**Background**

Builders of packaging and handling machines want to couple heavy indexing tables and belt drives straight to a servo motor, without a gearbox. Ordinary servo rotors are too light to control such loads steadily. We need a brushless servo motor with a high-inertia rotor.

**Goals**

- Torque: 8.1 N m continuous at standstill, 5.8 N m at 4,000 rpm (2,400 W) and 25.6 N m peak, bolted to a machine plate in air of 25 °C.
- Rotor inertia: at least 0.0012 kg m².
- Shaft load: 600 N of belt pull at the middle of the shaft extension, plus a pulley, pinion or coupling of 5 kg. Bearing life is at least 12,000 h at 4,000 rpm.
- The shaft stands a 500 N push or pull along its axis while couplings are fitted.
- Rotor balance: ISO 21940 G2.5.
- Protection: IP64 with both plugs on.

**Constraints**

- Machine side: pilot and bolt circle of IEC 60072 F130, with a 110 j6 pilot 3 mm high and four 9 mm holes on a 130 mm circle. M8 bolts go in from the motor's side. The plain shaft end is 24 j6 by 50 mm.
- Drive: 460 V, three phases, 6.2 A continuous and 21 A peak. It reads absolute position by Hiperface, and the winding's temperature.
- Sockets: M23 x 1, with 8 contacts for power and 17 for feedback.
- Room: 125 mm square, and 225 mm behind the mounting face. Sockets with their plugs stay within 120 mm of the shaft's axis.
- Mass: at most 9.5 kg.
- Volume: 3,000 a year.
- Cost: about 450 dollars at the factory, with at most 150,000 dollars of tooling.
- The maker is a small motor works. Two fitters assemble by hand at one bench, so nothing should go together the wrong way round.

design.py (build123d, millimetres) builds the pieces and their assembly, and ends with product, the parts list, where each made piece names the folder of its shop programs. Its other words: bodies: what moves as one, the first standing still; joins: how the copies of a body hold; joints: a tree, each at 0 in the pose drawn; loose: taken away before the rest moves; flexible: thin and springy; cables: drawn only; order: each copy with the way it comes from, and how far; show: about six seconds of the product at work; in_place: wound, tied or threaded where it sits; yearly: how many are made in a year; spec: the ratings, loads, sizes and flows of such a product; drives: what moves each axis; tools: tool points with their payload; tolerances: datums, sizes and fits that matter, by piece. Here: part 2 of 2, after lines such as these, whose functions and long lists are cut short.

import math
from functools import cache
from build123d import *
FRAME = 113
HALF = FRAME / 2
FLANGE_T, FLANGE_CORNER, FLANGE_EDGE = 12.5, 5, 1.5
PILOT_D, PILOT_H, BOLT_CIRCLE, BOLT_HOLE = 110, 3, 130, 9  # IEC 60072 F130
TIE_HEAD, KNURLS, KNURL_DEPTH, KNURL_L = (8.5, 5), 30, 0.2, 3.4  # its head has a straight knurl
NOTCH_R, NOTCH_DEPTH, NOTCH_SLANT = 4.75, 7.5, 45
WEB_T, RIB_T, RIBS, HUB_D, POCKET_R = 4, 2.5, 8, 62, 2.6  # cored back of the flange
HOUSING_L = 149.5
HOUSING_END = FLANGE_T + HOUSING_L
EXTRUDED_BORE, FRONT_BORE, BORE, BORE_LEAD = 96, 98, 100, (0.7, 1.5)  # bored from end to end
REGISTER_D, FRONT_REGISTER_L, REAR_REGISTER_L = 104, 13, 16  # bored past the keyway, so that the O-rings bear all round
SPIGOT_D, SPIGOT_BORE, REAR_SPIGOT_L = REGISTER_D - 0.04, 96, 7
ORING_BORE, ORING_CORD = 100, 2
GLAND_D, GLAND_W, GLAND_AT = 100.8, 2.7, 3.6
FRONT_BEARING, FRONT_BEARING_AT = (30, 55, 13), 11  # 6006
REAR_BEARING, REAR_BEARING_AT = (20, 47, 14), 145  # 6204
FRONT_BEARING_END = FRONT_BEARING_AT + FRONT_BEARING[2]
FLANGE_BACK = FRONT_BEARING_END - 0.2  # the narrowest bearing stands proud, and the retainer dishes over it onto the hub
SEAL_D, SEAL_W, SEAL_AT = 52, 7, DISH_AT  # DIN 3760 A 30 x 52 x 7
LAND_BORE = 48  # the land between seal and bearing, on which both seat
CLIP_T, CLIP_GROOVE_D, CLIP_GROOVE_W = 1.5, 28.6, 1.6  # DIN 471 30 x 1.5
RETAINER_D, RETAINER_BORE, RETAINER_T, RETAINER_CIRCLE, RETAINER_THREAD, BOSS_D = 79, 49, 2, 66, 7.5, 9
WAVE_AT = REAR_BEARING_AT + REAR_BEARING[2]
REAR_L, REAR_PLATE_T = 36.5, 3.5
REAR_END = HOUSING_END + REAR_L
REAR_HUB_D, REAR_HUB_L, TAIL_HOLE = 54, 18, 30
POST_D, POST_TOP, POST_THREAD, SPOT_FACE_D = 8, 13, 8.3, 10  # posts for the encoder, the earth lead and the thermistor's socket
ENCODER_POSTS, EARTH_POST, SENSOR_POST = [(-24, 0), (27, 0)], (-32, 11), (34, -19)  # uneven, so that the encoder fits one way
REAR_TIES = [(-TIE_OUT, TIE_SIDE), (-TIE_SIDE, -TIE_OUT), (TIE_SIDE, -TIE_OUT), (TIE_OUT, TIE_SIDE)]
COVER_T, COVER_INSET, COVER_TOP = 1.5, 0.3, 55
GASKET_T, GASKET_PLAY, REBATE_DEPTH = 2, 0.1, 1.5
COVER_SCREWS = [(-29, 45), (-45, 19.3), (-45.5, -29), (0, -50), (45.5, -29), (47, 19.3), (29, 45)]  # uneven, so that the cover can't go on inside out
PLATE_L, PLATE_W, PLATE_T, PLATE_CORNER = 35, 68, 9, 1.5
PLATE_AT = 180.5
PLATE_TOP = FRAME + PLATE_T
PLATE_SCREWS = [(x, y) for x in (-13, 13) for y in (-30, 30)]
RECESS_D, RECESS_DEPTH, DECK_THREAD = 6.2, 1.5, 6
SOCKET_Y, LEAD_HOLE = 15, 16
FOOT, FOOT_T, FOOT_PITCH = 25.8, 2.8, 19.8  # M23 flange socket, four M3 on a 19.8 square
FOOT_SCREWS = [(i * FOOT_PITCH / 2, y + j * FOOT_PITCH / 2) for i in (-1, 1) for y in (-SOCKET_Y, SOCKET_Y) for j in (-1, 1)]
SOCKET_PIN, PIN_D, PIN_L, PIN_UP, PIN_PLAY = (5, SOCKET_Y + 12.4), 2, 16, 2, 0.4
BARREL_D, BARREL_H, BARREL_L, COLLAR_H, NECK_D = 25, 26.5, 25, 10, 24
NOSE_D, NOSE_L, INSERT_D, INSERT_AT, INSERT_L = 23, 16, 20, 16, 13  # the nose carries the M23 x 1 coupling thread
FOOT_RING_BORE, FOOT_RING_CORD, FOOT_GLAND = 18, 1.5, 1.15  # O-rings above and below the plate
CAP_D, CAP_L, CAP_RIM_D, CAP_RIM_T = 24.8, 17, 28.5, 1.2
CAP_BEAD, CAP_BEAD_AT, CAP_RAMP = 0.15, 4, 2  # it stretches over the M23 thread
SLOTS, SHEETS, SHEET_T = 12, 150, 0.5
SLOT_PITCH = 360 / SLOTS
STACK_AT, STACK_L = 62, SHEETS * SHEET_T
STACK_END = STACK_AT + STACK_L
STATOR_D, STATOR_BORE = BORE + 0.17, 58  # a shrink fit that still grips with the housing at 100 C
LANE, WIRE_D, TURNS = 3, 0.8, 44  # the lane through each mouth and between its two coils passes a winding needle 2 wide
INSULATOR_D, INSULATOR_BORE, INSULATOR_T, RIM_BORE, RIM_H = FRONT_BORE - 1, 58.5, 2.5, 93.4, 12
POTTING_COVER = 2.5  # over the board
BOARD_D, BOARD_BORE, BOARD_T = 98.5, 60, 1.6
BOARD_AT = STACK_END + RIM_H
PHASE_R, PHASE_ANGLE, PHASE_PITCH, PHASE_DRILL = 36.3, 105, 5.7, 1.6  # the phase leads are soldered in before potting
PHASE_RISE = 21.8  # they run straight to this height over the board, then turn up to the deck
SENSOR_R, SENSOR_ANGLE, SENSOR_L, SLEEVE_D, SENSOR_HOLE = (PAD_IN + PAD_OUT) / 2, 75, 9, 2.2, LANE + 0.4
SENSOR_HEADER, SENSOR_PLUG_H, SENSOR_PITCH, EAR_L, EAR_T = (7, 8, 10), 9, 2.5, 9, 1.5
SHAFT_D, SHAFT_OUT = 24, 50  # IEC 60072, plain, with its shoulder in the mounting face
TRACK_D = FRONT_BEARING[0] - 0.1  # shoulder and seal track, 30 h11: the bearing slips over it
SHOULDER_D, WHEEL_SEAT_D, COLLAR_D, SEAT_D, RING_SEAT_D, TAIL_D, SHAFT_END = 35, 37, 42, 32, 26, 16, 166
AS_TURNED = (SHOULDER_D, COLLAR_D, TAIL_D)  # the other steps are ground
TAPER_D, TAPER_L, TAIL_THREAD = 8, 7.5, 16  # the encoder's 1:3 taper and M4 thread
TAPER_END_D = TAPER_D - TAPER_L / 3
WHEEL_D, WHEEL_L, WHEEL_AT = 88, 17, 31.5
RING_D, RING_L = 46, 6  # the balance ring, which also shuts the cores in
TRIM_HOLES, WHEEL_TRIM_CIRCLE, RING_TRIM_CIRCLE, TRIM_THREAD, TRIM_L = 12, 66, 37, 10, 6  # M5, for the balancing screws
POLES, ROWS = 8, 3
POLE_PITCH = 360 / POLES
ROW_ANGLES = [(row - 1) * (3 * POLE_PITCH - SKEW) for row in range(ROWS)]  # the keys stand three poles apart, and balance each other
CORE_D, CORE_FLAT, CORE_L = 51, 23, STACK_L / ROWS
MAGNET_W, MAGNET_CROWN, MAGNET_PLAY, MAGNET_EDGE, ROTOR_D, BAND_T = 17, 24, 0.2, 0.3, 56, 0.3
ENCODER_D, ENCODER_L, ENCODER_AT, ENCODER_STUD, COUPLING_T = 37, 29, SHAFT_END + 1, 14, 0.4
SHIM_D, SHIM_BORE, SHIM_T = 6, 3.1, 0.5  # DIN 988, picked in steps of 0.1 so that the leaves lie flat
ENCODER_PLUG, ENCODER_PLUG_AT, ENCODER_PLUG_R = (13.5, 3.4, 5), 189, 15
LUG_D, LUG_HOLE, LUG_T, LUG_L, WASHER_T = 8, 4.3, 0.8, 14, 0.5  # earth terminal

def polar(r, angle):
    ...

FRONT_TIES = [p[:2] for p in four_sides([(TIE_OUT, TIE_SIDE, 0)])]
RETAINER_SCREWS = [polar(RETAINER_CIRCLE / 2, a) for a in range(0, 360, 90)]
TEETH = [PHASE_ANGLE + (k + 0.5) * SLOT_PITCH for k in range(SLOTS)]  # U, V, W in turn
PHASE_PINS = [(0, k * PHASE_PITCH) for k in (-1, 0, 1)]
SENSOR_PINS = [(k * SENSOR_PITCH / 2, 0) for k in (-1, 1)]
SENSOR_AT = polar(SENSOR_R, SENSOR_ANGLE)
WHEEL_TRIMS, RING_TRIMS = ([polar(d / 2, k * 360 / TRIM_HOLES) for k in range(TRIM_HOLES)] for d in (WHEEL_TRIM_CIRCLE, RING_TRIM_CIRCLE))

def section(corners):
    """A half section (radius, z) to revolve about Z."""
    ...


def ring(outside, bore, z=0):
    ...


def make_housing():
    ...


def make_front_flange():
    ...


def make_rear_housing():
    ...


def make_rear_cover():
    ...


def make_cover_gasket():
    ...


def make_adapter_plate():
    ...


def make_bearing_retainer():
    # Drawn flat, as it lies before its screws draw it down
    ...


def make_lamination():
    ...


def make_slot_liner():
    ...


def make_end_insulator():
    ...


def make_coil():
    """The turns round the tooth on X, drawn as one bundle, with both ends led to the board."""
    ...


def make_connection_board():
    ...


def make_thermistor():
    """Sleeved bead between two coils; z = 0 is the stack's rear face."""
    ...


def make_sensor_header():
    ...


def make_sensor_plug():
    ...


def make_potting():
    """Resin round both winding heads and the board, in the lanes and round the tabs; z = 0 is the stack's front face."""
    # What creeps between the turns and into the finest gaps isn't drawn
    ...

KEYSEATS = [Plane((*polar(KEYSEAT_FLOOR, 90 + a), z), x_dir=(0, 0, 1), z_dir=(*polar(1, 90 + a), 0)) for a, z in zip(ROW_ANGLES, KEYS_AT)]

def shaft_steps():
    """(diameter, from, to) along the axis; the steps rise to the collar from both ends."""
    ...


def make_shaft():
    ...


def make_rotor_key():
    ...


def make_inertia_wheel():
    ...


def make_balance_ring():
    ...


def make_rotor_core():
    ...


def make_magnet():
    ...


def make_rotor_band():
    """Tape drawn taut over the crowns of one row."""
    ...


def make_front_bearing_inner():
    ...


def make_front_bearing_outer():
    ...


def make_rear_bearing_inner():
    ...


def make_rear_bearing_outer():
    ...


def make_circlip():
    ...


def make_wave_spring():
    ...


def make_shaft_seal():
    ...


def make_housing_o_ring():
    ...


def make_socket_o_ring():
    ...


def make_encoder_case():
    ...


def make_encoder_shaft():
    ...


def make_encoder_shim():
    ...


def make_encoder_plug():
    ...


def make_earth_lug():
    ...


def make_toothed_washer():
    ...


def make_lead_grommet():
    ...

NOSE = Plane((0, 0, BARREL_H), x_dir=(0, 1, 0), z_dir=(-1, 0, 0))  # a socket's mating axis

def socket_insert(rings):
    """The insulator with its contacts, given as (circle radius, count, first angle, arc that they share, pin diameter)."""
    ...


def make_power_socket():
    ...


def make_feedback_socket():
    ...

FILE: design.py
def make_socket_pin():
    with BuildPart() as pin:
        with BuildSketch():
            add(ring(PIN_D, PIN_D - 0.8))
            Rectangle(PIN_D, 0.4, align=(Align.MIN, Align.CENTER), mode=Mode.SUBTRACT)
        extrude(amount=PIN_L)
    return pin.part


def make_power_insert():
    return socket_insert([(5, 4, -15, 280, 2), (7, 4, 234, 96, 1)])


def make_feedback_insert():
    return socket_insert([(7, 11, 90, 360, 1), (3.7, 5, 90, 360, 1), (0, 1, 0, 360, 1)])


def make_dust_cap():
    r, closed = CAP_D / 2, CAP_L - CAP_RIM_T
    with BuildPart() as cap:
        revolve(section([(NOSE_D / 2, 0), (r, 0), (r, closed, 1), (CAP_RIM_D / 2, closed, 0.4), (CAP_RIM_D / 2, CAP_L, 0.4),
                         (0, CAP_L), (0, closed), (NOSE_D / 2, closed), (NOSE_D / 2, CAP_BEAD_AT + CAP_RAMP),
                         (NOSE_D / 2 - CAP_BEAD, CAP_BEAD_AT), (NOSE_D / 2, CAP_BEAD_AT - CAP_RAMP)]), Axis.Z)
    return cap.part


# ---------------------------------------------------------------- screws

def socket_screw(d, length, head_d, head_h, key):
    tip, edge = 0.12 * d, 0.08 * d
    with BuildPart() as screw:
        revolve(section([(0, -length), (d / 2 - tip, -length), (d / 2, tip - length), (d / 2, 0), (head_d / 2, 0),
                         (head_d / 2, head_h - edge), (head_d / 2 - edge, head_h), (0, head_h)]), Axis.Z)
        with BuildSketch(Plane.XY.offset(head_h)):
            RegularPolygon(key / 2, 6, major_radius=False)
        extrude(amount=-0.55 * head_h, mode=Mode.SUBTRACT)
    return screw.part


def pan_screw(length):
    with BuildPart() as screw:
        revolve(section([(0, -length), (1.15, -length), (1.5, 0.35 - length), (1.5, 0), (2.8, 0), (2.8, 2.4, 1.4), (0, 2.4)]), Axis.Z)
        with BuildSketch(Plane.XY.offset(2.4)):
            Rectangle(2.6, 0.7)
            Rectangle(0.7, 2.6)
        extrude(amount=-1.4, mode=Mode.SUBTRACT)
    return screw.part


def make_tie_screw():
    head_d, head_h = TIE_HEAD
    with BuildPart() as screw:
        add(socket_screw(5, 16, head_d, head_h, 4))
        with BuildSketch(Plane.XY.offset(head_h / 2)), PolarLocations(head_d / 2, KNURLS):
            RegularPolygon(KNURL_DEPTH, 4)
        extrude(amount=KNURL_L / 2, both=True, mode=Mode.SUBTRACT)
    return screw.part


def make_balancing_screw():
    with BuildPart() as screw:
        revolve(section([(0, -TRIM_L), (1.9, -TRIM_L), (2.5, 0.6 - TRIM_L), (2.5, 0), (0, 0)]), Axis.Z)
        with BuildSketch():
            RegularPolygon(1.25, 6, major_radius=False)
        extrude(amount=-2.3, mode=Mode.SUBTRACT)
    return screw.part


def make_retainer_screw():
    return socket_screw(4, 8, 7, 4, 3)


def make_earth_screw():
    return socket_screw(4, 8, 7, 4, 3)


def make_socket_screw():
    return socket_screw(3, 8, 5.5, 2, 2)


def make_cover_screw():
    return pan_screw(8)


def make_encoder_screw():
    return pan_screw(8)


def make_header_screw():
    return pan_screw(8)


def make_plate_screw():
    return pan_screw(12)


# ---------------------------------------------------------------- assembly

def on_axis(x, at=(0, 0), angle=0, flip=False):
    """A place x behind the mounting face and (across, up) from the axis; flip points the piece's Z to the front."""
    return Pos(x, 0, HALF) * Plane.YZ.location * Pos(*at) * Rot(0, 180 * flip, angle)


def on_plate(x=0, y=0, z=0):
    return Pos(PLATE_AT + x, y, PLATE_TOP + z)


PHASE_PLACE = on_axis(BOARD_AT + BOARD_T, polar(PHASE_R, PHASE_ANGLE), PHASE_ANGLE)
POST_AT = HOUSING_END + POST_TOP
SENSOR_PLACE = on_axis(POST_AT, SENSOR_POST) * Pos(0, EAR_L)
ROW_PLACES = [on_axis(STACK_AT + row * CORE_L, angle=a + POLE_PITCH / 2) for row, a in enumerate(ROW_ANGLES)]

if __name__ == "__main__":
    lamination, liner, insulator, coil = make_lamination(), make_slot_liner(), make_end_insulator(), make_coil()
    core, magnet, cap = make_rotor_core(), make_magnet(), make_dust_cap()
    key, band, trim, shim = make_rotor_key(), make_rotor_band(), make_balancing_screw(), make_encoder_shim()
    housing_ring, socket_ring, grommet = make_housing_o_ring(), make_socket_o_ring(), make_lead_grommet()
    tie_screw, retainer_screw, foot_screw = make_tie_screw(), make_retainer_screw(), make_socket_screw()
    cover_screw, encoder_screw, plate_screw = make_cover_screw(), make_encoder_screw(), make_plate_screw()
    cap_seat = NOSE.offset(BARREL_L + NOSE_L + CAP_RIM_T - CAP_L).location
    assembly = Compound(children=[
        on_axis(FLANGE_T) * make_housing(),  # Housing-1
        on_axis(0) * make_front_flange(),  # Front flange-1
        on_axis(HOUSING_END) * make_rear_housing(),  # Rear housing-1
        *[on_axis(NOTCH_DEPTH, p, flip=True) * tie_screw for p in FRONT_TIES],  # Tie screw, thread lock
        *[on_axis(HOUSING_END + REAR_PLATE_T, p) * tie_screw for p in REAR_TIES],  # Tie screw, thread lock
        *[on_axis(x) * housing_ring for x in (FLANGE_T + GLAND_AT, HOUSING_END - GLAND_AT)],  # Housing O-ring
        on_axis(REAR_END - REBATE_DEPTH) * make_cover_gasket(),  # Cover gasket-1
        on_axis(REAR_END) * make_rear_cover(),  # Rear cover-1
        *[on_axis(REAR_END + COVER_T, p) * cover_screw for p in COVER_SCREWS],  # Cover screw, thread lock
        *[on_axis(STACK_AT + k * SHEET_T) * lamination for k in range(SHEETS)],  # Lamination
        *[on_axis(STACK_AT - INSULATOR_T, angle=a + SLOT_PITCH / 2) * liner for a in TEETH],  # Slot liner
        on_axis(STACK_AT, flip=True) * insulator,  # End insulator-1
        on_axis(STACK_END) * insulator,  # End insulator-2
        *[on_axis(STACK_AT, angle=a) * coil for a in TEETH],  # Coil
        on_axis(STACK_END, SENSOR_AT) * make_thermistor(),  # Thermistor-1
        on_axis(BOARD_AT) * make_connection_board(),  # Connection board-1
        on_axis(STACK_AT) * make_potting(),  # Potting-1
        SENSOR_PLACE * make_sensor_header(),  # Sensor header-1
        SENSOR_PLACE * make_sensor_plug(),  # Sensor plug-1
        on_axis(0) * make_shaft(),  # Shaft-1
        on_axis(WHEEL_AT) * make_inertia_wheel(),  # Inertia wheel-1
        *[on_axis(0) * seat.location * key for seat in KEYSEATS],  # Rotor key
        *[row * core for row in ROW_PLACES],  # Rotor core
        *[row * Location((0, 0, MAGNET_PLAY / 2), k * POLE_PITCH) * magnet for row in ROW_PLACES for k in range(POLES)],  # Magnet
        *[row * Pos(0, 0, MAGNET_PLAY / 2) * band for row in ROW_PLACES],  # Rotor band
        on_axis(STACK_END) * make_balance_ring(),  # Balance ring-1
        *[on_axis(WHEEL_AT, p, flip=True) * trim for p in WHEEL_TRIMS[::TRIM_HOLES // 2]],  # Balancing screw, thread lock
        *[on_axis(STACK_END + RING_L, p) * trim for p in RING_TRIMS[::TRIM_HOLES // 2]],  # Balancing screw, thread lock
        on_axis(FRONT_BEARING_AT) * make_front_bearing_inner(),  # Front bearing inner-1
        on_axis(FRONT_BEARING_AT) * make_front_bearing_outer(),  # Front bearing outer-1
        on_axis(FRONT_BEARING_END) * make_bearing_retainer(),  # Bearing retainer-1
        *[on_axis(FRONT_BEARING_END + RETAINER_T, p) * retainer_screw for p in RETAINER_SCREWS],  # Retainer screw, thread lock
        on_axis(FRONT_BEARING_AT - CLIP_T) * make_circlip(),  # Circlip-1
        on_axis(SEAL_AT) * make_shaft_seal(),  # Shaft seal-1
        on_axis(REAR_BEARING_AT) * make_rear_bearing_inner(),  # Rear bearing inner-1
        on_axis(REAR_BEARING_AT) * make_rear_bearing_outer(),  # Rear bearing outer-1
        on_axis(WAVE_AT) * make_wave_spring(),  # Wave spring-1
        on_axis(ENCODER_AT) * make_encoder_case(),  # Encoder case-1
        on_axis(SHAFT_END) * make_encoder_shaft(),  # Encoder shaft-1
        on_axis(ENCODER_PLUG_AT, (0, ENCODER_PLUG_R)) * Rot(-90, 0, 0) * make_encoder_plug(),  # Encoder plug-1
        *[on_axis(POST_AT, p) * shim for p in ENCODER_POSTS],  # Encoder shim
        *[on_axis(POST_AT + SHIM_T + COUPLING_T, p) * encoder_screw for p in ENCODER_POSTS],  # Encoder screw, thread lock
        on_axis(POST_AT + EAR_T, SENSOR_POST) * make_header_screw(),  # Header screw, thread lock-1
        on_axis(POST_AT, EARTH_POST) * make_earth_lug(),  # Earth lug-1
        on_axis(POST_AT + LUG_T, EARTH_POST) * make_toothed_washer(),  # Toothed washer-1
        on_axis(POST_AT + LUG_T + WASHER_T, EARTH_POST) * make_earth_screw(),  # Earth screw-1
        on_plate(z=-PLATE_T) * make_adapter_plate(),  # Adapter plate-1
        on_plate(*SOCKET_PIN, PIN_UP - PIN_L) * make_socket_pin(),  # Socket pin-1
        *[on_plate(*p, -RECESS_DEPTH) * plate_screw for p in PLATE_SCREWS],  # Plate screw, thread lock
        *[on_plate(0, y, -RECESS_DEPTH) * grommet for y in (-SOCKET_Y, SOCKET_Y)],  # Lead grommet
        *[on_plate(0, y, z) * socket_ring for z in (-PLATE_T - FOOT_GLAND / 2, FOOT_GLAND / 2) for y in (-SOCKET_Y, SOCKET_Y)],  # Socket O-ring
        on_plate(y=-SOCKET_Y) * make_power_socket(),  # Power socket-1
        on_plate(y=-SOCKET_Y) * make_power_insert(),  # Power insert-1
        on_plate(y=SOCKET_Y) * make_feedback_socket(),  # Feedback socket-1
        on_plate(y=SOCKET_Y) * make_feedback_insert(),  # Feedback insert-1
        *[on_plate(*p, FOOT_T) * foot_screw for p in FOOT_SCREWS],  # Socket screw, thread lock
        *[on_plate(y=y) * cap_seat * cap for y in (-SOCKET_Y, SOCKET_Y)],  # Dust cap
    ])


def copies(piece, last, first=1):
    return [f"{piece}-{k}" for k in range(first, last + 1)]


FRONT, REAR, UP, DOWN = [-1, 0, 0], [1, 0, 0], [0, 0, 1], [0, 0, -1]


def lead(d, finish, start, socket_y, x, y, bend):
    """A lead from start, up through the deck at (x, y) from its socket's middle, and round the elbow to the insert."""
    # It ends on the insert's back, where it is crimped to its contact
    x, y, z = PLATE_AT + x, socket_y + y, PLATE_TOP + BARREL_H + x
    way = [*start, ([x, y, FRAME - 3], UP), ([x, y, z - bend], UP), ([x - bend, y, z], FRONT), ([PLATE_AT - INSERT_AT, y, z], FRONT)]
    return {"d": d, "finish": finish, "through": [["frame", list(point), direction] for point, direction in way]}


def from_board(pin):
    """Out of the potting over the board, and straight through the rear housing's window."""
    return [((PHASE_PLACE * Pos(*pin, z)).position, REAR) for z in (POTTING_COVER, PHASE_RISE)]


def from_header(pin):
    """Out of the sensor header's back, and up over the room's floor past the encoder's post."""
    x, y = pin
    return [((SENSOR_PLACE * Pos(x, y + up, z)).position, way) for up, z, way in ((0, 0, FRONT), (5, -5, UP), (18, -5, UP))]


ENCODER = "absolute encoder Sick SKS36, Hiperface, 7 to 12 V 60 mA, tapered shaft"
POWER_SOCKET = "M23 angled rotatable power receptacle, 8 contacts, 630 V 30 A"
FEEDBACK_SOCKET = "M23 angled rotatable signal receptacle, 17 contacts, 125 V 7 A, foot notched for the socket pin"
SENSOR_CONNECTOR = "wire-to-wire connector with mounting ear, 2 poles, keyed, latching, 250 V 3 A, to 125 C"
FRONT_BALL_BEARING = "deep groove ball bearing 6006-2RS C3, 30 x 55 x 13, motor grease"
REAR_BALL_BEARING = "deep groove ball bearing 6204-2RS C3, 20 x 47 x 14, motor grease"
COUPLING_THREAD = [{"male": True, "d": NOSE_D, "pitch": 1, "from": [-BARREL_L, 0, BARREL_H], "to": [-BARREL_L - NOSE_L, 0, BARREL_H]}]
PILOT_J6, SHAFT_J6 = [-0.009, 0.013], [-0.004, 0.009]  # the limits of j6 at 110 and at 24 mm
SENSOR_INLET = (SENSOR_PLACE * Pos(0, SENSOR_HEADER[1] / 2, SENSOR_HEADER[2] + SENSOR_PLUG_H / 2)).position

product = {
    "name": "Brushless servo motor MPJ1153",
    "yearly": 3000,
    "pieces": {
        "Housing": {"folder": "housing", "material": "aluminium 6063-T6", "finish": "black paint"},
        "Front flange": {"folder": "front_flange", "material": "aluminium A356", "finish": "aluminium"},
        "Rear housing": {"folder": "rear_housing", "material": "aluminium A356", "finish": "aluminium"},
        "Rear cover": {"folder": "rear_cover", "material": "steel DC01", "finish": "black paint"},
        "Cover gasket": {"folder": "cover_gasket", "material": "rubber NBR", "finish": "black rubber"},
        "Adapter plate": {"folder": "adapter_plate", "material": "aluminium 6061-T6", "finish": "black anodised"},
        "Bearing retainer": {"folder": "bearing_retainer", "material": "spring steel", "finish": "blackened steel"},
        "Lamination": {"folder": "lamination", "material": "electrical steel M400-50A", "finish": "steel"},
        "Slot liner": {"folder": "slot_liner", "material": "PPSU", "finish": "#d9b36c plastic"},
        "End insulator": {"folder": "end_insulator", "material": "PPS-GF40", "finish": "#cdbb98 plastic"},
        "Connection board": {"folder": "connection_board", "material": "FR4", "finish": "green plastic"},
        "Shaft": {"folder": "shaft", "material": "steel C45", "finish": "steel"},
        "Inertia wheel": {"folder": "inertia_wheel", "material": "free-cutting steel 11SMnPb30", "finish": "blackened steel"},
        "Rotor core": {"folder": "rotor_core", "material": "sintered steel", "finish": "steel"},
        "Balance ring": {"folder": "balance_ring", "material": "free-cutting steel 11SMnPb30", "finish": "blackened steel"},
        "Rotor key": {"bought": "parallel key DIN 6885 A 5 x 5 x 22", "material": "steel C45", "finish": "steel", "grams": 4},
        "Coil": {"bought": f"enamelled copper winding wire {WIRE_D} mm, class H, {TURNS} turns", "material": "copper", "finish": "copper", "grams": 39},
        "Potting": {"bought": "heat-conducting epoxy potting resin, class H, 20 kV/mm", "finish": "#3a2f2a plastic", "grams": 210},
        # The magnets are glued on unmagnetised; the balanced rotor is magnetised with eight alternating poles, stepped like its rows
        "Magnet": {"bought": "NdFeB N42SH loaf magnet 25 x 17 x 5", "finish": "nickel", "grams": 14},
        "Rotor band": {"bought": "resin-bonded glass banding tape 0.3 mm", "finish": "#c9b877 plastic", "grams": 2.4},
        "Thermistor": {"bought": "NTC thermistor 10k, 200 C, bead and leads in a double PTFE sleeve, reinforced insulation 8 kV impulse",
                       "finish": "blue plastic", "grams": 1},
        # The header and its plug are listed as one connector, and the latch between them isn't drawn
        "Sensor header": {"bought": SENSOR_CONNECTOR, "finish": "white plastic", "grams": 0.8},
        "Sensor plug": {"bought": SENSOR_CONNECTOR, "finish": "white plastic", "grams": 0.8},
        "Front bearing inner": {"bought": FRONT_BALL_BEARING, "material": "bearing steel 100Cr6", "finish": "steel", "grams": 40},
        "Front bearing outer": {"bought": FRONT_BALL_BEARING, "material": "bearing steel 100Cr6", "finish": "steel", "grams": 80},
        "Rear bearing inner": {"bought": REAR_BALL_BEARING, "material": "bearing steel 100Cr6", "finish": "steel", "grams": 30},
        "Rear bearing outer": {"bought": REAR_BALL_BEARING, "material": "bearing steel 100Cr6", "finish": "steel", "grams": 76},
        "Circlip": {"bought": "circlip DIN 471 30 x 1.5", "material": "spring steel", "finish": "blackened steel", "flexible": True, "grams": 3.3},
        "Wave spring": {"bought": "bearing preload wave washer 46 x 39 x 0.5, free height 5, 120 N", "material": "spring steel",
                        "finish": "blackened steel", "flexible": True, "grams": 2},
        "Shaft seal": {"bought": "radial shaft seal DIN 3760 A 30 x 52 x 7 FKM", "material": "rubber FKM", "finish": "black rubber", "grams": 16},
        "Housing O-ring": {"bought": f"ORING {ORING_BORE}x{ORING_CORD}"},
        "Socket O-ring": {"bought": f"ORING {FOOT_RING_BORE}x{FOOT_RING_CORD}"},
        "Encoder case": {"bought": ENCODER, "finish": "dark grey plastic", "grams": 55},
        "Encoder shaft": {"bought": ENCODER, "finish": "stainless steel", "grams": 14,
                          "threads": [{"male": True, "d": 4, "pitch": 0.7, "from": [0, 0, -TAPER_L], "to": [0, 0, -ENCODER_STUD]}]},
        "Encoder shim": {"bought": "shim washer DIN 988 3 x 6 x 0.5", "material": "spring steel", "finish": "steel", "grams": 0.08},
        "Encoder plug": {"bought": "connector plug JST ZH, 8 poles, keyed, 50 V 1 A", "finish": "white plastic", "grams": 0.4},
        "Earth lug": {"bought": "crimp ring terminal M4, 1.5 mm2", "material": "copper", "finish": "tin", "grams": 1},
        "Toothed washer": {"bought": "toothed lock washer DIN 6797 A 4.3", "material": "spring steel", "finish": "zinc steel", "grams": 0.12},
        "Lead grommet": {"bought": "nylon cable grommet with collar, 16 x 14 x 15", "material": "PA6", "finish": "black plastic", "grams": 1},
        "Socket pin": {"bought": "slotted spring pin ISO 8752 2 x 16", "material": "spring steel", "finish": "blackened steel", "grams": 0.23},
        "Power socket": {"bought": POWER_SOCKET, "material": "zinc", "finish": "nickel", "grams": 85, "threads": COUPLING_THREAD},
        "Power insert": {"bought": POWER_SOCKET, "finish": "black plastic", "grams": 10},
        "Feedback socket": {"bought": FEEDBACK_SOCKET, "material": "zinc", "finish": "nickel", "grams": 85, "threads": COUPLING_THREAD},
        "Feedback insert": {"bought": FEEDBACK_SOCKET, "finish": "black plastic", "grams": 10},
        "Dust cap": {"bought": "push-on dust cap for M23", "material": "LDPE", "finish": "#f2ea3a plastic", "flexible": True, "grams": 2},
        "Tie screw, thread lock": {"bought": "ISO4762 M5x16", "finish": "blackened steel"},
        "Retainer screw, thread lock": {"bought": "ISO4762 M4x8"},
        "Earth screw": {"bought": "ISO4762 M4x8"},
        "Cover screw, thread lock": {"bought": "ISO7045 M3x8"},
        "Encoder screw, thread lock": {"bought": "ISO7045 M3x8"},
        "Header screw, thread lock": {"bought": "ISO7045 M3x8"},
        "Balancing screw, thread lock": {"bought": "ISO4026 M5x6"},
        "Plate screw, thread lock": {"bought": "ISO7045 M3x12"},
        "Socket screw, thread lock": {"bought": "low head socket screw DIN 7984 M3x8", "material": "stainless steel 304", "finish": "stainless steel", "grams": 0.7,
                         "threads": [{"male": True, "d": 3, "pitch": 0.5, "from": [0, 0, 0], "to": [0, 0, -8]}]},
    },
    "bodies": {
        "frame": ["Housing-1"],
        "rotor": ["Shaft-1", "Inertia wheel-1", *copies("Rotor key", ROWS), *copies("Rotor core", ROWS), *copies("Magnet", ROWS * POLES),
                  *copies("Rotor band", ROWS), "Balance ring-1", *copies("Balancing screw, thread lock", 4),
                  "Front bearing inner-1", "Rear bearing inner-1", "Circlip-1", "Encoder shaft-1"],
        "power cap": ["Dust cap-1"],
        "feedback cap": ["Dust cap-2"],
    },
    "joins": [
        # Its phosphate film insulates each lamination from the next; dots of epoxy bond them as they are stacked
        *[[f"Lamination-{k}", f"Lamination-{k + 1}", "glue"] for k in range(1, SHEETS)],
        # A shrink fit: the stack drops into the housing at 170 C
        *[[sheet, "Housing-1", "press"] for sheet in copies("Lamination", SHEETS)],
        # The potting resin bonds all that it wets
        *[[f"Coil-{k}", other, "glue"] for k in range(1, SLOTS + 1) for other in (f"Slot liner-{k}", "Potting-1")],
        *[[part, "Potting-1", "glue"] for part in ("Housing-1", *copies("End insulator", 2), "Connection board-1", "Thermistor-1")],
        *[[part, "Connection board-1", "solder"] for part in copies("Coil", SLOTS)],
        *[[part, "Shaft-1", "press"] for part in ("Inertia wheel-1", "Balance ring-1", "Front bearing inner-1", "Rear bearing inner-1")],
        # The sintered cores slide onto their keys with epoxy, free of hoop stress
        *[[core, "Shaft-1", "glue"] for core in copies("Rotor core", ROWS)],
        *[[f"Magnet-{k + 1}", f"{other}-{k // POLES + 1}", "glue"] for k in range(ROWS * POLES) for other in ("Rotor core", "Rotor band")],
        ["Circlip-1", "Shaft-1", "snap"],
        ["Socket pin-1", "Rear housing-1", "press"],
        ["Shaft seal-1", "Front flange-1", "press"],  # its rubber case is 0.2 oversize, and is drawn at the bore's size
        ["Encoder plug-1", "Encoder case-1", "press"],  # a friction lock, which a hand pulls apart
    ],
    "joints": [
        {"name": "shaft", "type": "hinge", "on": "frame", "moves": "rotor", "at": [0, 0, HALF], "axis": REAR},
        *[{"name": cap, "type": "slide", "on": "frame", "moves": cap, "at": [PLATE_AT - BARREL_L - NOSE_L, y, PLATE_TOP + BARREL_H],
           "axis": FRONT, "range": [0, 40], "loose": True} for cap, y in (("power cap", -SOCKET_Y), ("feedback cap", SOCKET_Y))],
    ],
    "drives": [{"joint": "shaft", "by": ["Coil-1", "Magnet-1"], "rated": 8.1, "peak": 25.6, "speed": 24000, "brake": False}],
    "tools": [{"on": "Shaft-1", "at": [-SHAFT_OUT / 2, 0, HALF], "payload_kg": 5}],  # a pulley, pinion or coupling: an estimate
    # Motor rail: the cabinet's servo drive, three phases, 460 V, 6.2 A lasting and 21 A peak; its fuses and stop circuit guard this rail.
    #   Power socket -> three PTFE leads of 1 mm2, to 200 C, soldered -> connection board -> four coils in series a phase, in star.
    # Earth: power socket -> green lead -> ring terminal on the rear housing; housing, flange, cover, plate and sockets bear on bare metal.
    # Encoder rail: the drive's feedback port, 8 V, 60 mA. Feedback socket -> eight-core lead (supply, sine, cosine, RS-485) -> encoder plug.
    # Thermistor: the drive's temperature input, 5 V, 1 mA. Feedback socket -> two leads -> sensor header and plug -> sleeved twin lead.
    #   It has no copper on the connection board; its double sleeve and the potting part it from the motor rail.
    "cables": [
        lead(2, "red plastic", from_board(PHASE_PINS[0]), -SOCKET_Y, 3, 4, 8),
        lead(2, "white plastic", from_board(PHASE_PINS[1]), -SOCKET_Y, 3, 1, 8),
        lead(2, "black plastic", from_board(PHASE_PINS[2]), -SOCKET_Y, 3, -2, 8),
        lead(2, "green plastic", [([POST_AT + 2, EARTH_POST[0], HALF + EARTH_POST[1] + LUG_L], UP)], -SOCKET_Y, -2, -4, 8),
        lead(3.5, "grey plastic", [([ENCODER_PLUG_AT, 0, HALF + ENCODER_PLUG_R + ENCODER_PLUG[2]], UP)], SOCKET_Y, 3, -3, 12),
        *[lead(1, "blue plastic", from_header(pin), SOCKET_Y, -3 - pin[0], -2, 6) for pin in SENSOR_PINS],
        {"d": SLEEVE_D, "finish": "blue plastic", "through": [
            *[["frame", list(on_axis(x, SENSOR_AT).position), REAR] for x in (BOARD_AT + BOARD_T + POTTING_COVER + 2, POST_AT - 3)],
            ["frame", list(SENSOR_INLET + (0, 0, 16)), DOWN], ["frame", list(SENSOR_INLET), DOWN]]},
    ],
    "order": [
        {"group": "stator", "steps": [  # stacked on a mandrel with all tabs in one slot of the jig, pressed to its length and cured there
            {"put": ["Lamination-1"]},
            *[{"put": [sheet], "from": REAR, "travel": 3} for sheet in copies("Lamination", SHEETS, 2)],
            {"put": ["End insulator-1"], "from": FRONT, "travel": 10},
            {"put": ["End insulator-2"], "from": REAR, "travel": 10},
            {"put": copies("Slot liner", SLOTS), "from": REAR, "travel": 95},
            {"put": copies("Coil", SLOTS), "in_place": "wound"},
            {"put": ["Connection board-1"], "from": REAR, "travel": 15},  # with its phase leads soldered in
            {"put": ["Thermistor-1"], "from": REAR, "travel": 45}]},
        {"group": "rotor", "steps": [
            {"put": ["Shaft-1"]},
            {"put": ["Inertia wheel-1"], "from": FRONT, "travel": 105},
            *[step for k, seat in enumerate(KEYSEATS, 1) for step in (
                {"put": [f"Rotor key-{k}"], "from": [0, seat.z_dir.X, seat.z_dir.Y], "travel": 50},
                {"put": [f"Rotor core-{k}"], "from": REAR, "travel": 110},
                {"put": copies("Magnet", k * POLES, (k - 1) * POLES + 1), "from": REAR, "travel": 110},
                {"put": [f"Rotor band-{k}"], "in_place": "wound"})],
            {"put": ["Balance ring-1"], "from": REAR, "travel": 35},
            # Balanced on its bearing seats in two planes to ISO 21940 G2.5, 8 g mm a plane: the screws, drawn opposed, are moved and added to
            {"put": copies("Balancing screw, thread lock", 2), "from": FRONT, "travel": 90},
            {"put": copies("Balancing screw, thread lock", 4, 3), "from": REAR, "travel": 35},
            {"put": ["Rear bearing inner-1", "Rear bearing outer-1"], "from": REAR, "travel": 30}]},
        {"group": "front end", "steps": [
            {"put": ["Front flange-1"]},
            {"put": ["Front bearing inner-1", "Front bearing outer-1"], "from": REAR, "travel": 25},
            {"put": ["Bearing retainer-1"], "from": REAR, "travel": 10},
            {"put": copies("Retainer screw, thread lock", 4), "from": REAR, "travel": 15},
            {"put": ["Housing O-ring-1"], "from": REAR, "travel": 20},
            {"put": ["@rotor"], "from": REAR, "travel": 85},  # a sleeve through the seal's bore backs the inner ring
            {"put": ["Circlip-1"], "from": FRONT, "travel": 65},
            {"put": ["Shaft seal-1"], "from": FRONT, "travel": 65}]},  # over a fitting cone, home against the land
        {"group": "rear end", "steps": [
            {"put": ["Rear housing-1"]},
            {"put": ["Socket pin-1"], "from": UP, "travel": 20},
            {"put": ["Housing O-ring-2"], "from": FRONT, "travel": 25},
            {"put": ["Wave spring-1"], "from": FRONT, "travel": 25}]},
        {"put": ["Housing-1"]},
        {"put": ["@stator"], "from": REAR, "travel": 120},
        {"put": ["Potting-1"], "in_place": "poured"},  # under vacuum, rear end up, round a mandrel that fills the bore and stops the keyway
        {"put": ["@front end"], "from": FRONT, "travel": 160},
        {"put": copies("Tie screw, thread lock", 8), "from": FRONT, "travel": 30},
        {"put": ["@rear end"], "from": REAR, "travel": 30},
        {"put": copies("Tie screw, thread lock", 12, 9), "from": REAR, "travel": 55},
        # A plug gauge in the taper reads its depth from the posts, and gives the shims
        {"put": copies("Encoder shim", 2), "from": REAR, "travel": 30},
        # The encoder's shaft is screwed into the taper by its hexagon; its angle to the poles is stored in it once the sockets are wired
        {"put": ["Encoder case-1", "Encoder shaft-1"], "from": REAR, "travel": 55},
        {"put": copies("Encoder screw, thread lock", 2), "from": REAR, "travel": 40},
        {"put": copies("Socket O-ring", 2), "from": UP, "travel": 10},
        {"put": ["Adapter plate-1"], "from": UP, "travel": 10},
        {"put": copies("Plate screw, thread lock", 4), "from": UP, "travel": 20},
        {"put": copies("Lead grommet", 2), "from": UP, "travel": 20},
        {"put": copies("Socket O-ring", 4, 3), "from": UP, "travel": 10},
        # The phase leads come up through the power socket and are crimped to its contacts. All other leads come with the sockets,
        # and the sensor header takes its contacts once these are through the grommet
        {"put": ["Power socket-1", "Power insert-1"], "from": UP, "travel": 20},
        {"put": ["Feedback socket-1", "Feedback insert-1"], "from": UP, "travel": 45},
        {"put": copies("Socket screw, thread lock", 4), "path": [[0, 0, 8.5], [-45, 0, 0]]},
        {"put": copies("Socket screw, thread lock", 8, 5), "path": [[0, 0, 8.5], [20, 0, 0]]},
        {"put": ["Sensor header-1"], "from": REAR, "travel": 30},
        {"put": ["Header screw, thread lock-1"], "from": REAR, "travel": 40},
        {"put": ["Sensor plug-1"], "from": REAR, "travel": 50},
        {"put": ["Encoder plug-1"], "path": [[0, 0, 8], [20, 0, 0]]},
        {"put": ["Earth lug-1"], "from": REAR, "travel": 30},
        {"put": ["Toothed washer-1"], "from": REAR, "travel": 30},
        {"put": ["Earth screw-1"], "from": REAR, "travel": 40},
        {"put": ["Cover gasket-1"], "from": REAR, "travel": 10},
        {"put": ["Rear cover-1"], "from": REAR, "travel": 10},
        {"put": copies("Cover screw, thread lock", len(COVER_SCREWS)), "from": REAR, "travel": 15},
        {"put": copies("Dust cap", 2), "from": FRONT, "travel": 25},
    ],
    "show": [{"move": {"power cap": 40, "feedback cap": 40}, "seconds": 1}, {"move": {"shaft": 90}, "seconds": 0.6},
             {"move": {"shaft": 180}, "seconds": 0.6}, {"move": {"shaft": -180}, "seconds": 1.2},
             {"move": {"shaft": 1440}, "seconds": 3, "steady": True}],

    "tolerances": {
        "Housing": {"general": "ISO 2768-mK", "datums": [[HALF - 2, 0, 0], [REGISTER_D / 2, 0, GLAND_AT]], "features": [
            {"at": [BORE / 2, 0, HOUSING_L / 2], "size": "H6"}, {"at": [FRONT_BORE / 2, 0, HOUSING_L / 4], "size": "H10"},
            {"at": [HALF - 2, 0, HOUSING_L], "place": 0.05},
            *[{"at": [REGISTER_D / 2, 0, z], "size": "H7"} for z in (GLAND_AT, HOUSING_L - GLAND_AT)]]},
        "Lamination": {"general": "ISO 2768-mK", "features": [{"at": [STATOR_D / 2, 0, SHEET_T / 2], "size": [-0.05, 0.05]}]},
        "Front flange": {"general": "ISO 2768-mK", "datums": [[HALF - 2, 0, FLANGE_T], [SPIGOT_D / 2, 0, FLANGE_BACK - 2]], "features": [
            {"at": [FRONT_BEARING[1] / 2, 0, FLANGE_BACK - 5], "size": "H7", "ra": 0.8}, {"at": [PILOT_D / 2, 0, -1], "size": PILOT_J6},
            {"at": [SPIGOT_D / 2, 0, FLANGE_BACK - 2], "size": "h7"},
            {"at": [SEAL_D / 2, 0, SEAL_AT + SEAL_W / 2], "size": "H8", "position": 0.1, "ra": 1.6},
            {"at": [LAND_BORE / 2 + 1, 0, FRONT_BEARING_AT], "place": 0.03}, {"at": [*polar(HUB_D / 2 - 1, 45), FLANGE_BACK], "place": 0.03}]},
        "Rear housing": {"general": "ISO 2768-mK", "datums": [[HALF - 2, 0, 0], [SPIGOT_D / 2, 0, -1]], "features": [
            {"at": [REAR_BEARING[1] / 2, 0, -REAR_HUB_L / 2], "size": "H7", "ra": 0.8}, {"at": [SPIGOT_D / 2, 0, -1], "size": "h7"},
            *[{"at": [x, y + POST_D / 2 - 1, POST_TOP], "place": 0.05} for x, y in ENCODER_POSTS]]},
        # The encoder's taper is ground in one holding with the bearing seats, to a plug gauge: 0.03 in depth, 3 minutes in angle
        "Shaft": {"general": "ISO 2768-fH", "datums": [[SHOULDER_D / 2 - 1, 0, FRONT_BEARING_END], [FRONT_BEARING[0] / 2, 0, FRONT_BEARING_END - 5]], "features": [
            *[{"at": [d / 2, 0, (start + end) / 2], "size": SHAFT_J6 if d == SHAFT_D else "js6" if d == TRACK_D else "js5", "position": 0.02, "ra": 0.4}
              for d, start, end in shaft_steps() if d not in AS_TURNED],
            {"at": [TRACK_D / 2 - 1.5, 0, 0], "place": 0.1}, {"at": [TAIL_D / 2 - 2, 0, SHAFT_END], "place": 0.05},
            {"at": [(TAPER_D + TAPER_END_D) / 4, 0, SHAFT_END - TAPER_L / 2], "size": [-0.01, 0.01], "position": 0.02, "ra": 0.4}]},
        "Inertia wheel": {"general": "ISO 2768-fH", "features": [{"at": [WHEEL_SEAT_D / 2, 0, WHEEL_L / 2], "size": "JS6", "ra": 0.8}]},
        "Balance ring": {"general": "ISO 2768-fH", "features": [{"at": [RING_SEAT_D / 2, 0, RING_L / 2], "size": "JS6", "ra": 0.8}]},
        "Rotor core": {"general": "ISO 2768-mK", "features": [{"at": [SEAT_D / 2, 0, CORE_L / 2], "size": "H7", "ra": 1.6}]},
    },
    "spec": {
        "grams": 8200,
        "volts": 460, "watts": 2400, "ip": 64, "rpm": 4000,  # volts from the servo drive, watts at the shaft, sealed with both plugs on
        "mates": [["Front flange-1", f"PCD {BOLT_CIRCLE}"], ["Power socket-1", "M23x1"], ["Feedback socket-1", "M23x1"]],
        "loads": [{"joint": "shaft", "newton_metres": 25.6}, {"on": "Shaft-1", "newtons": 600, "way": [0, 0, -1], "at": [-SHAFT_OUT / 2, 0, HALF]}],
    },
}
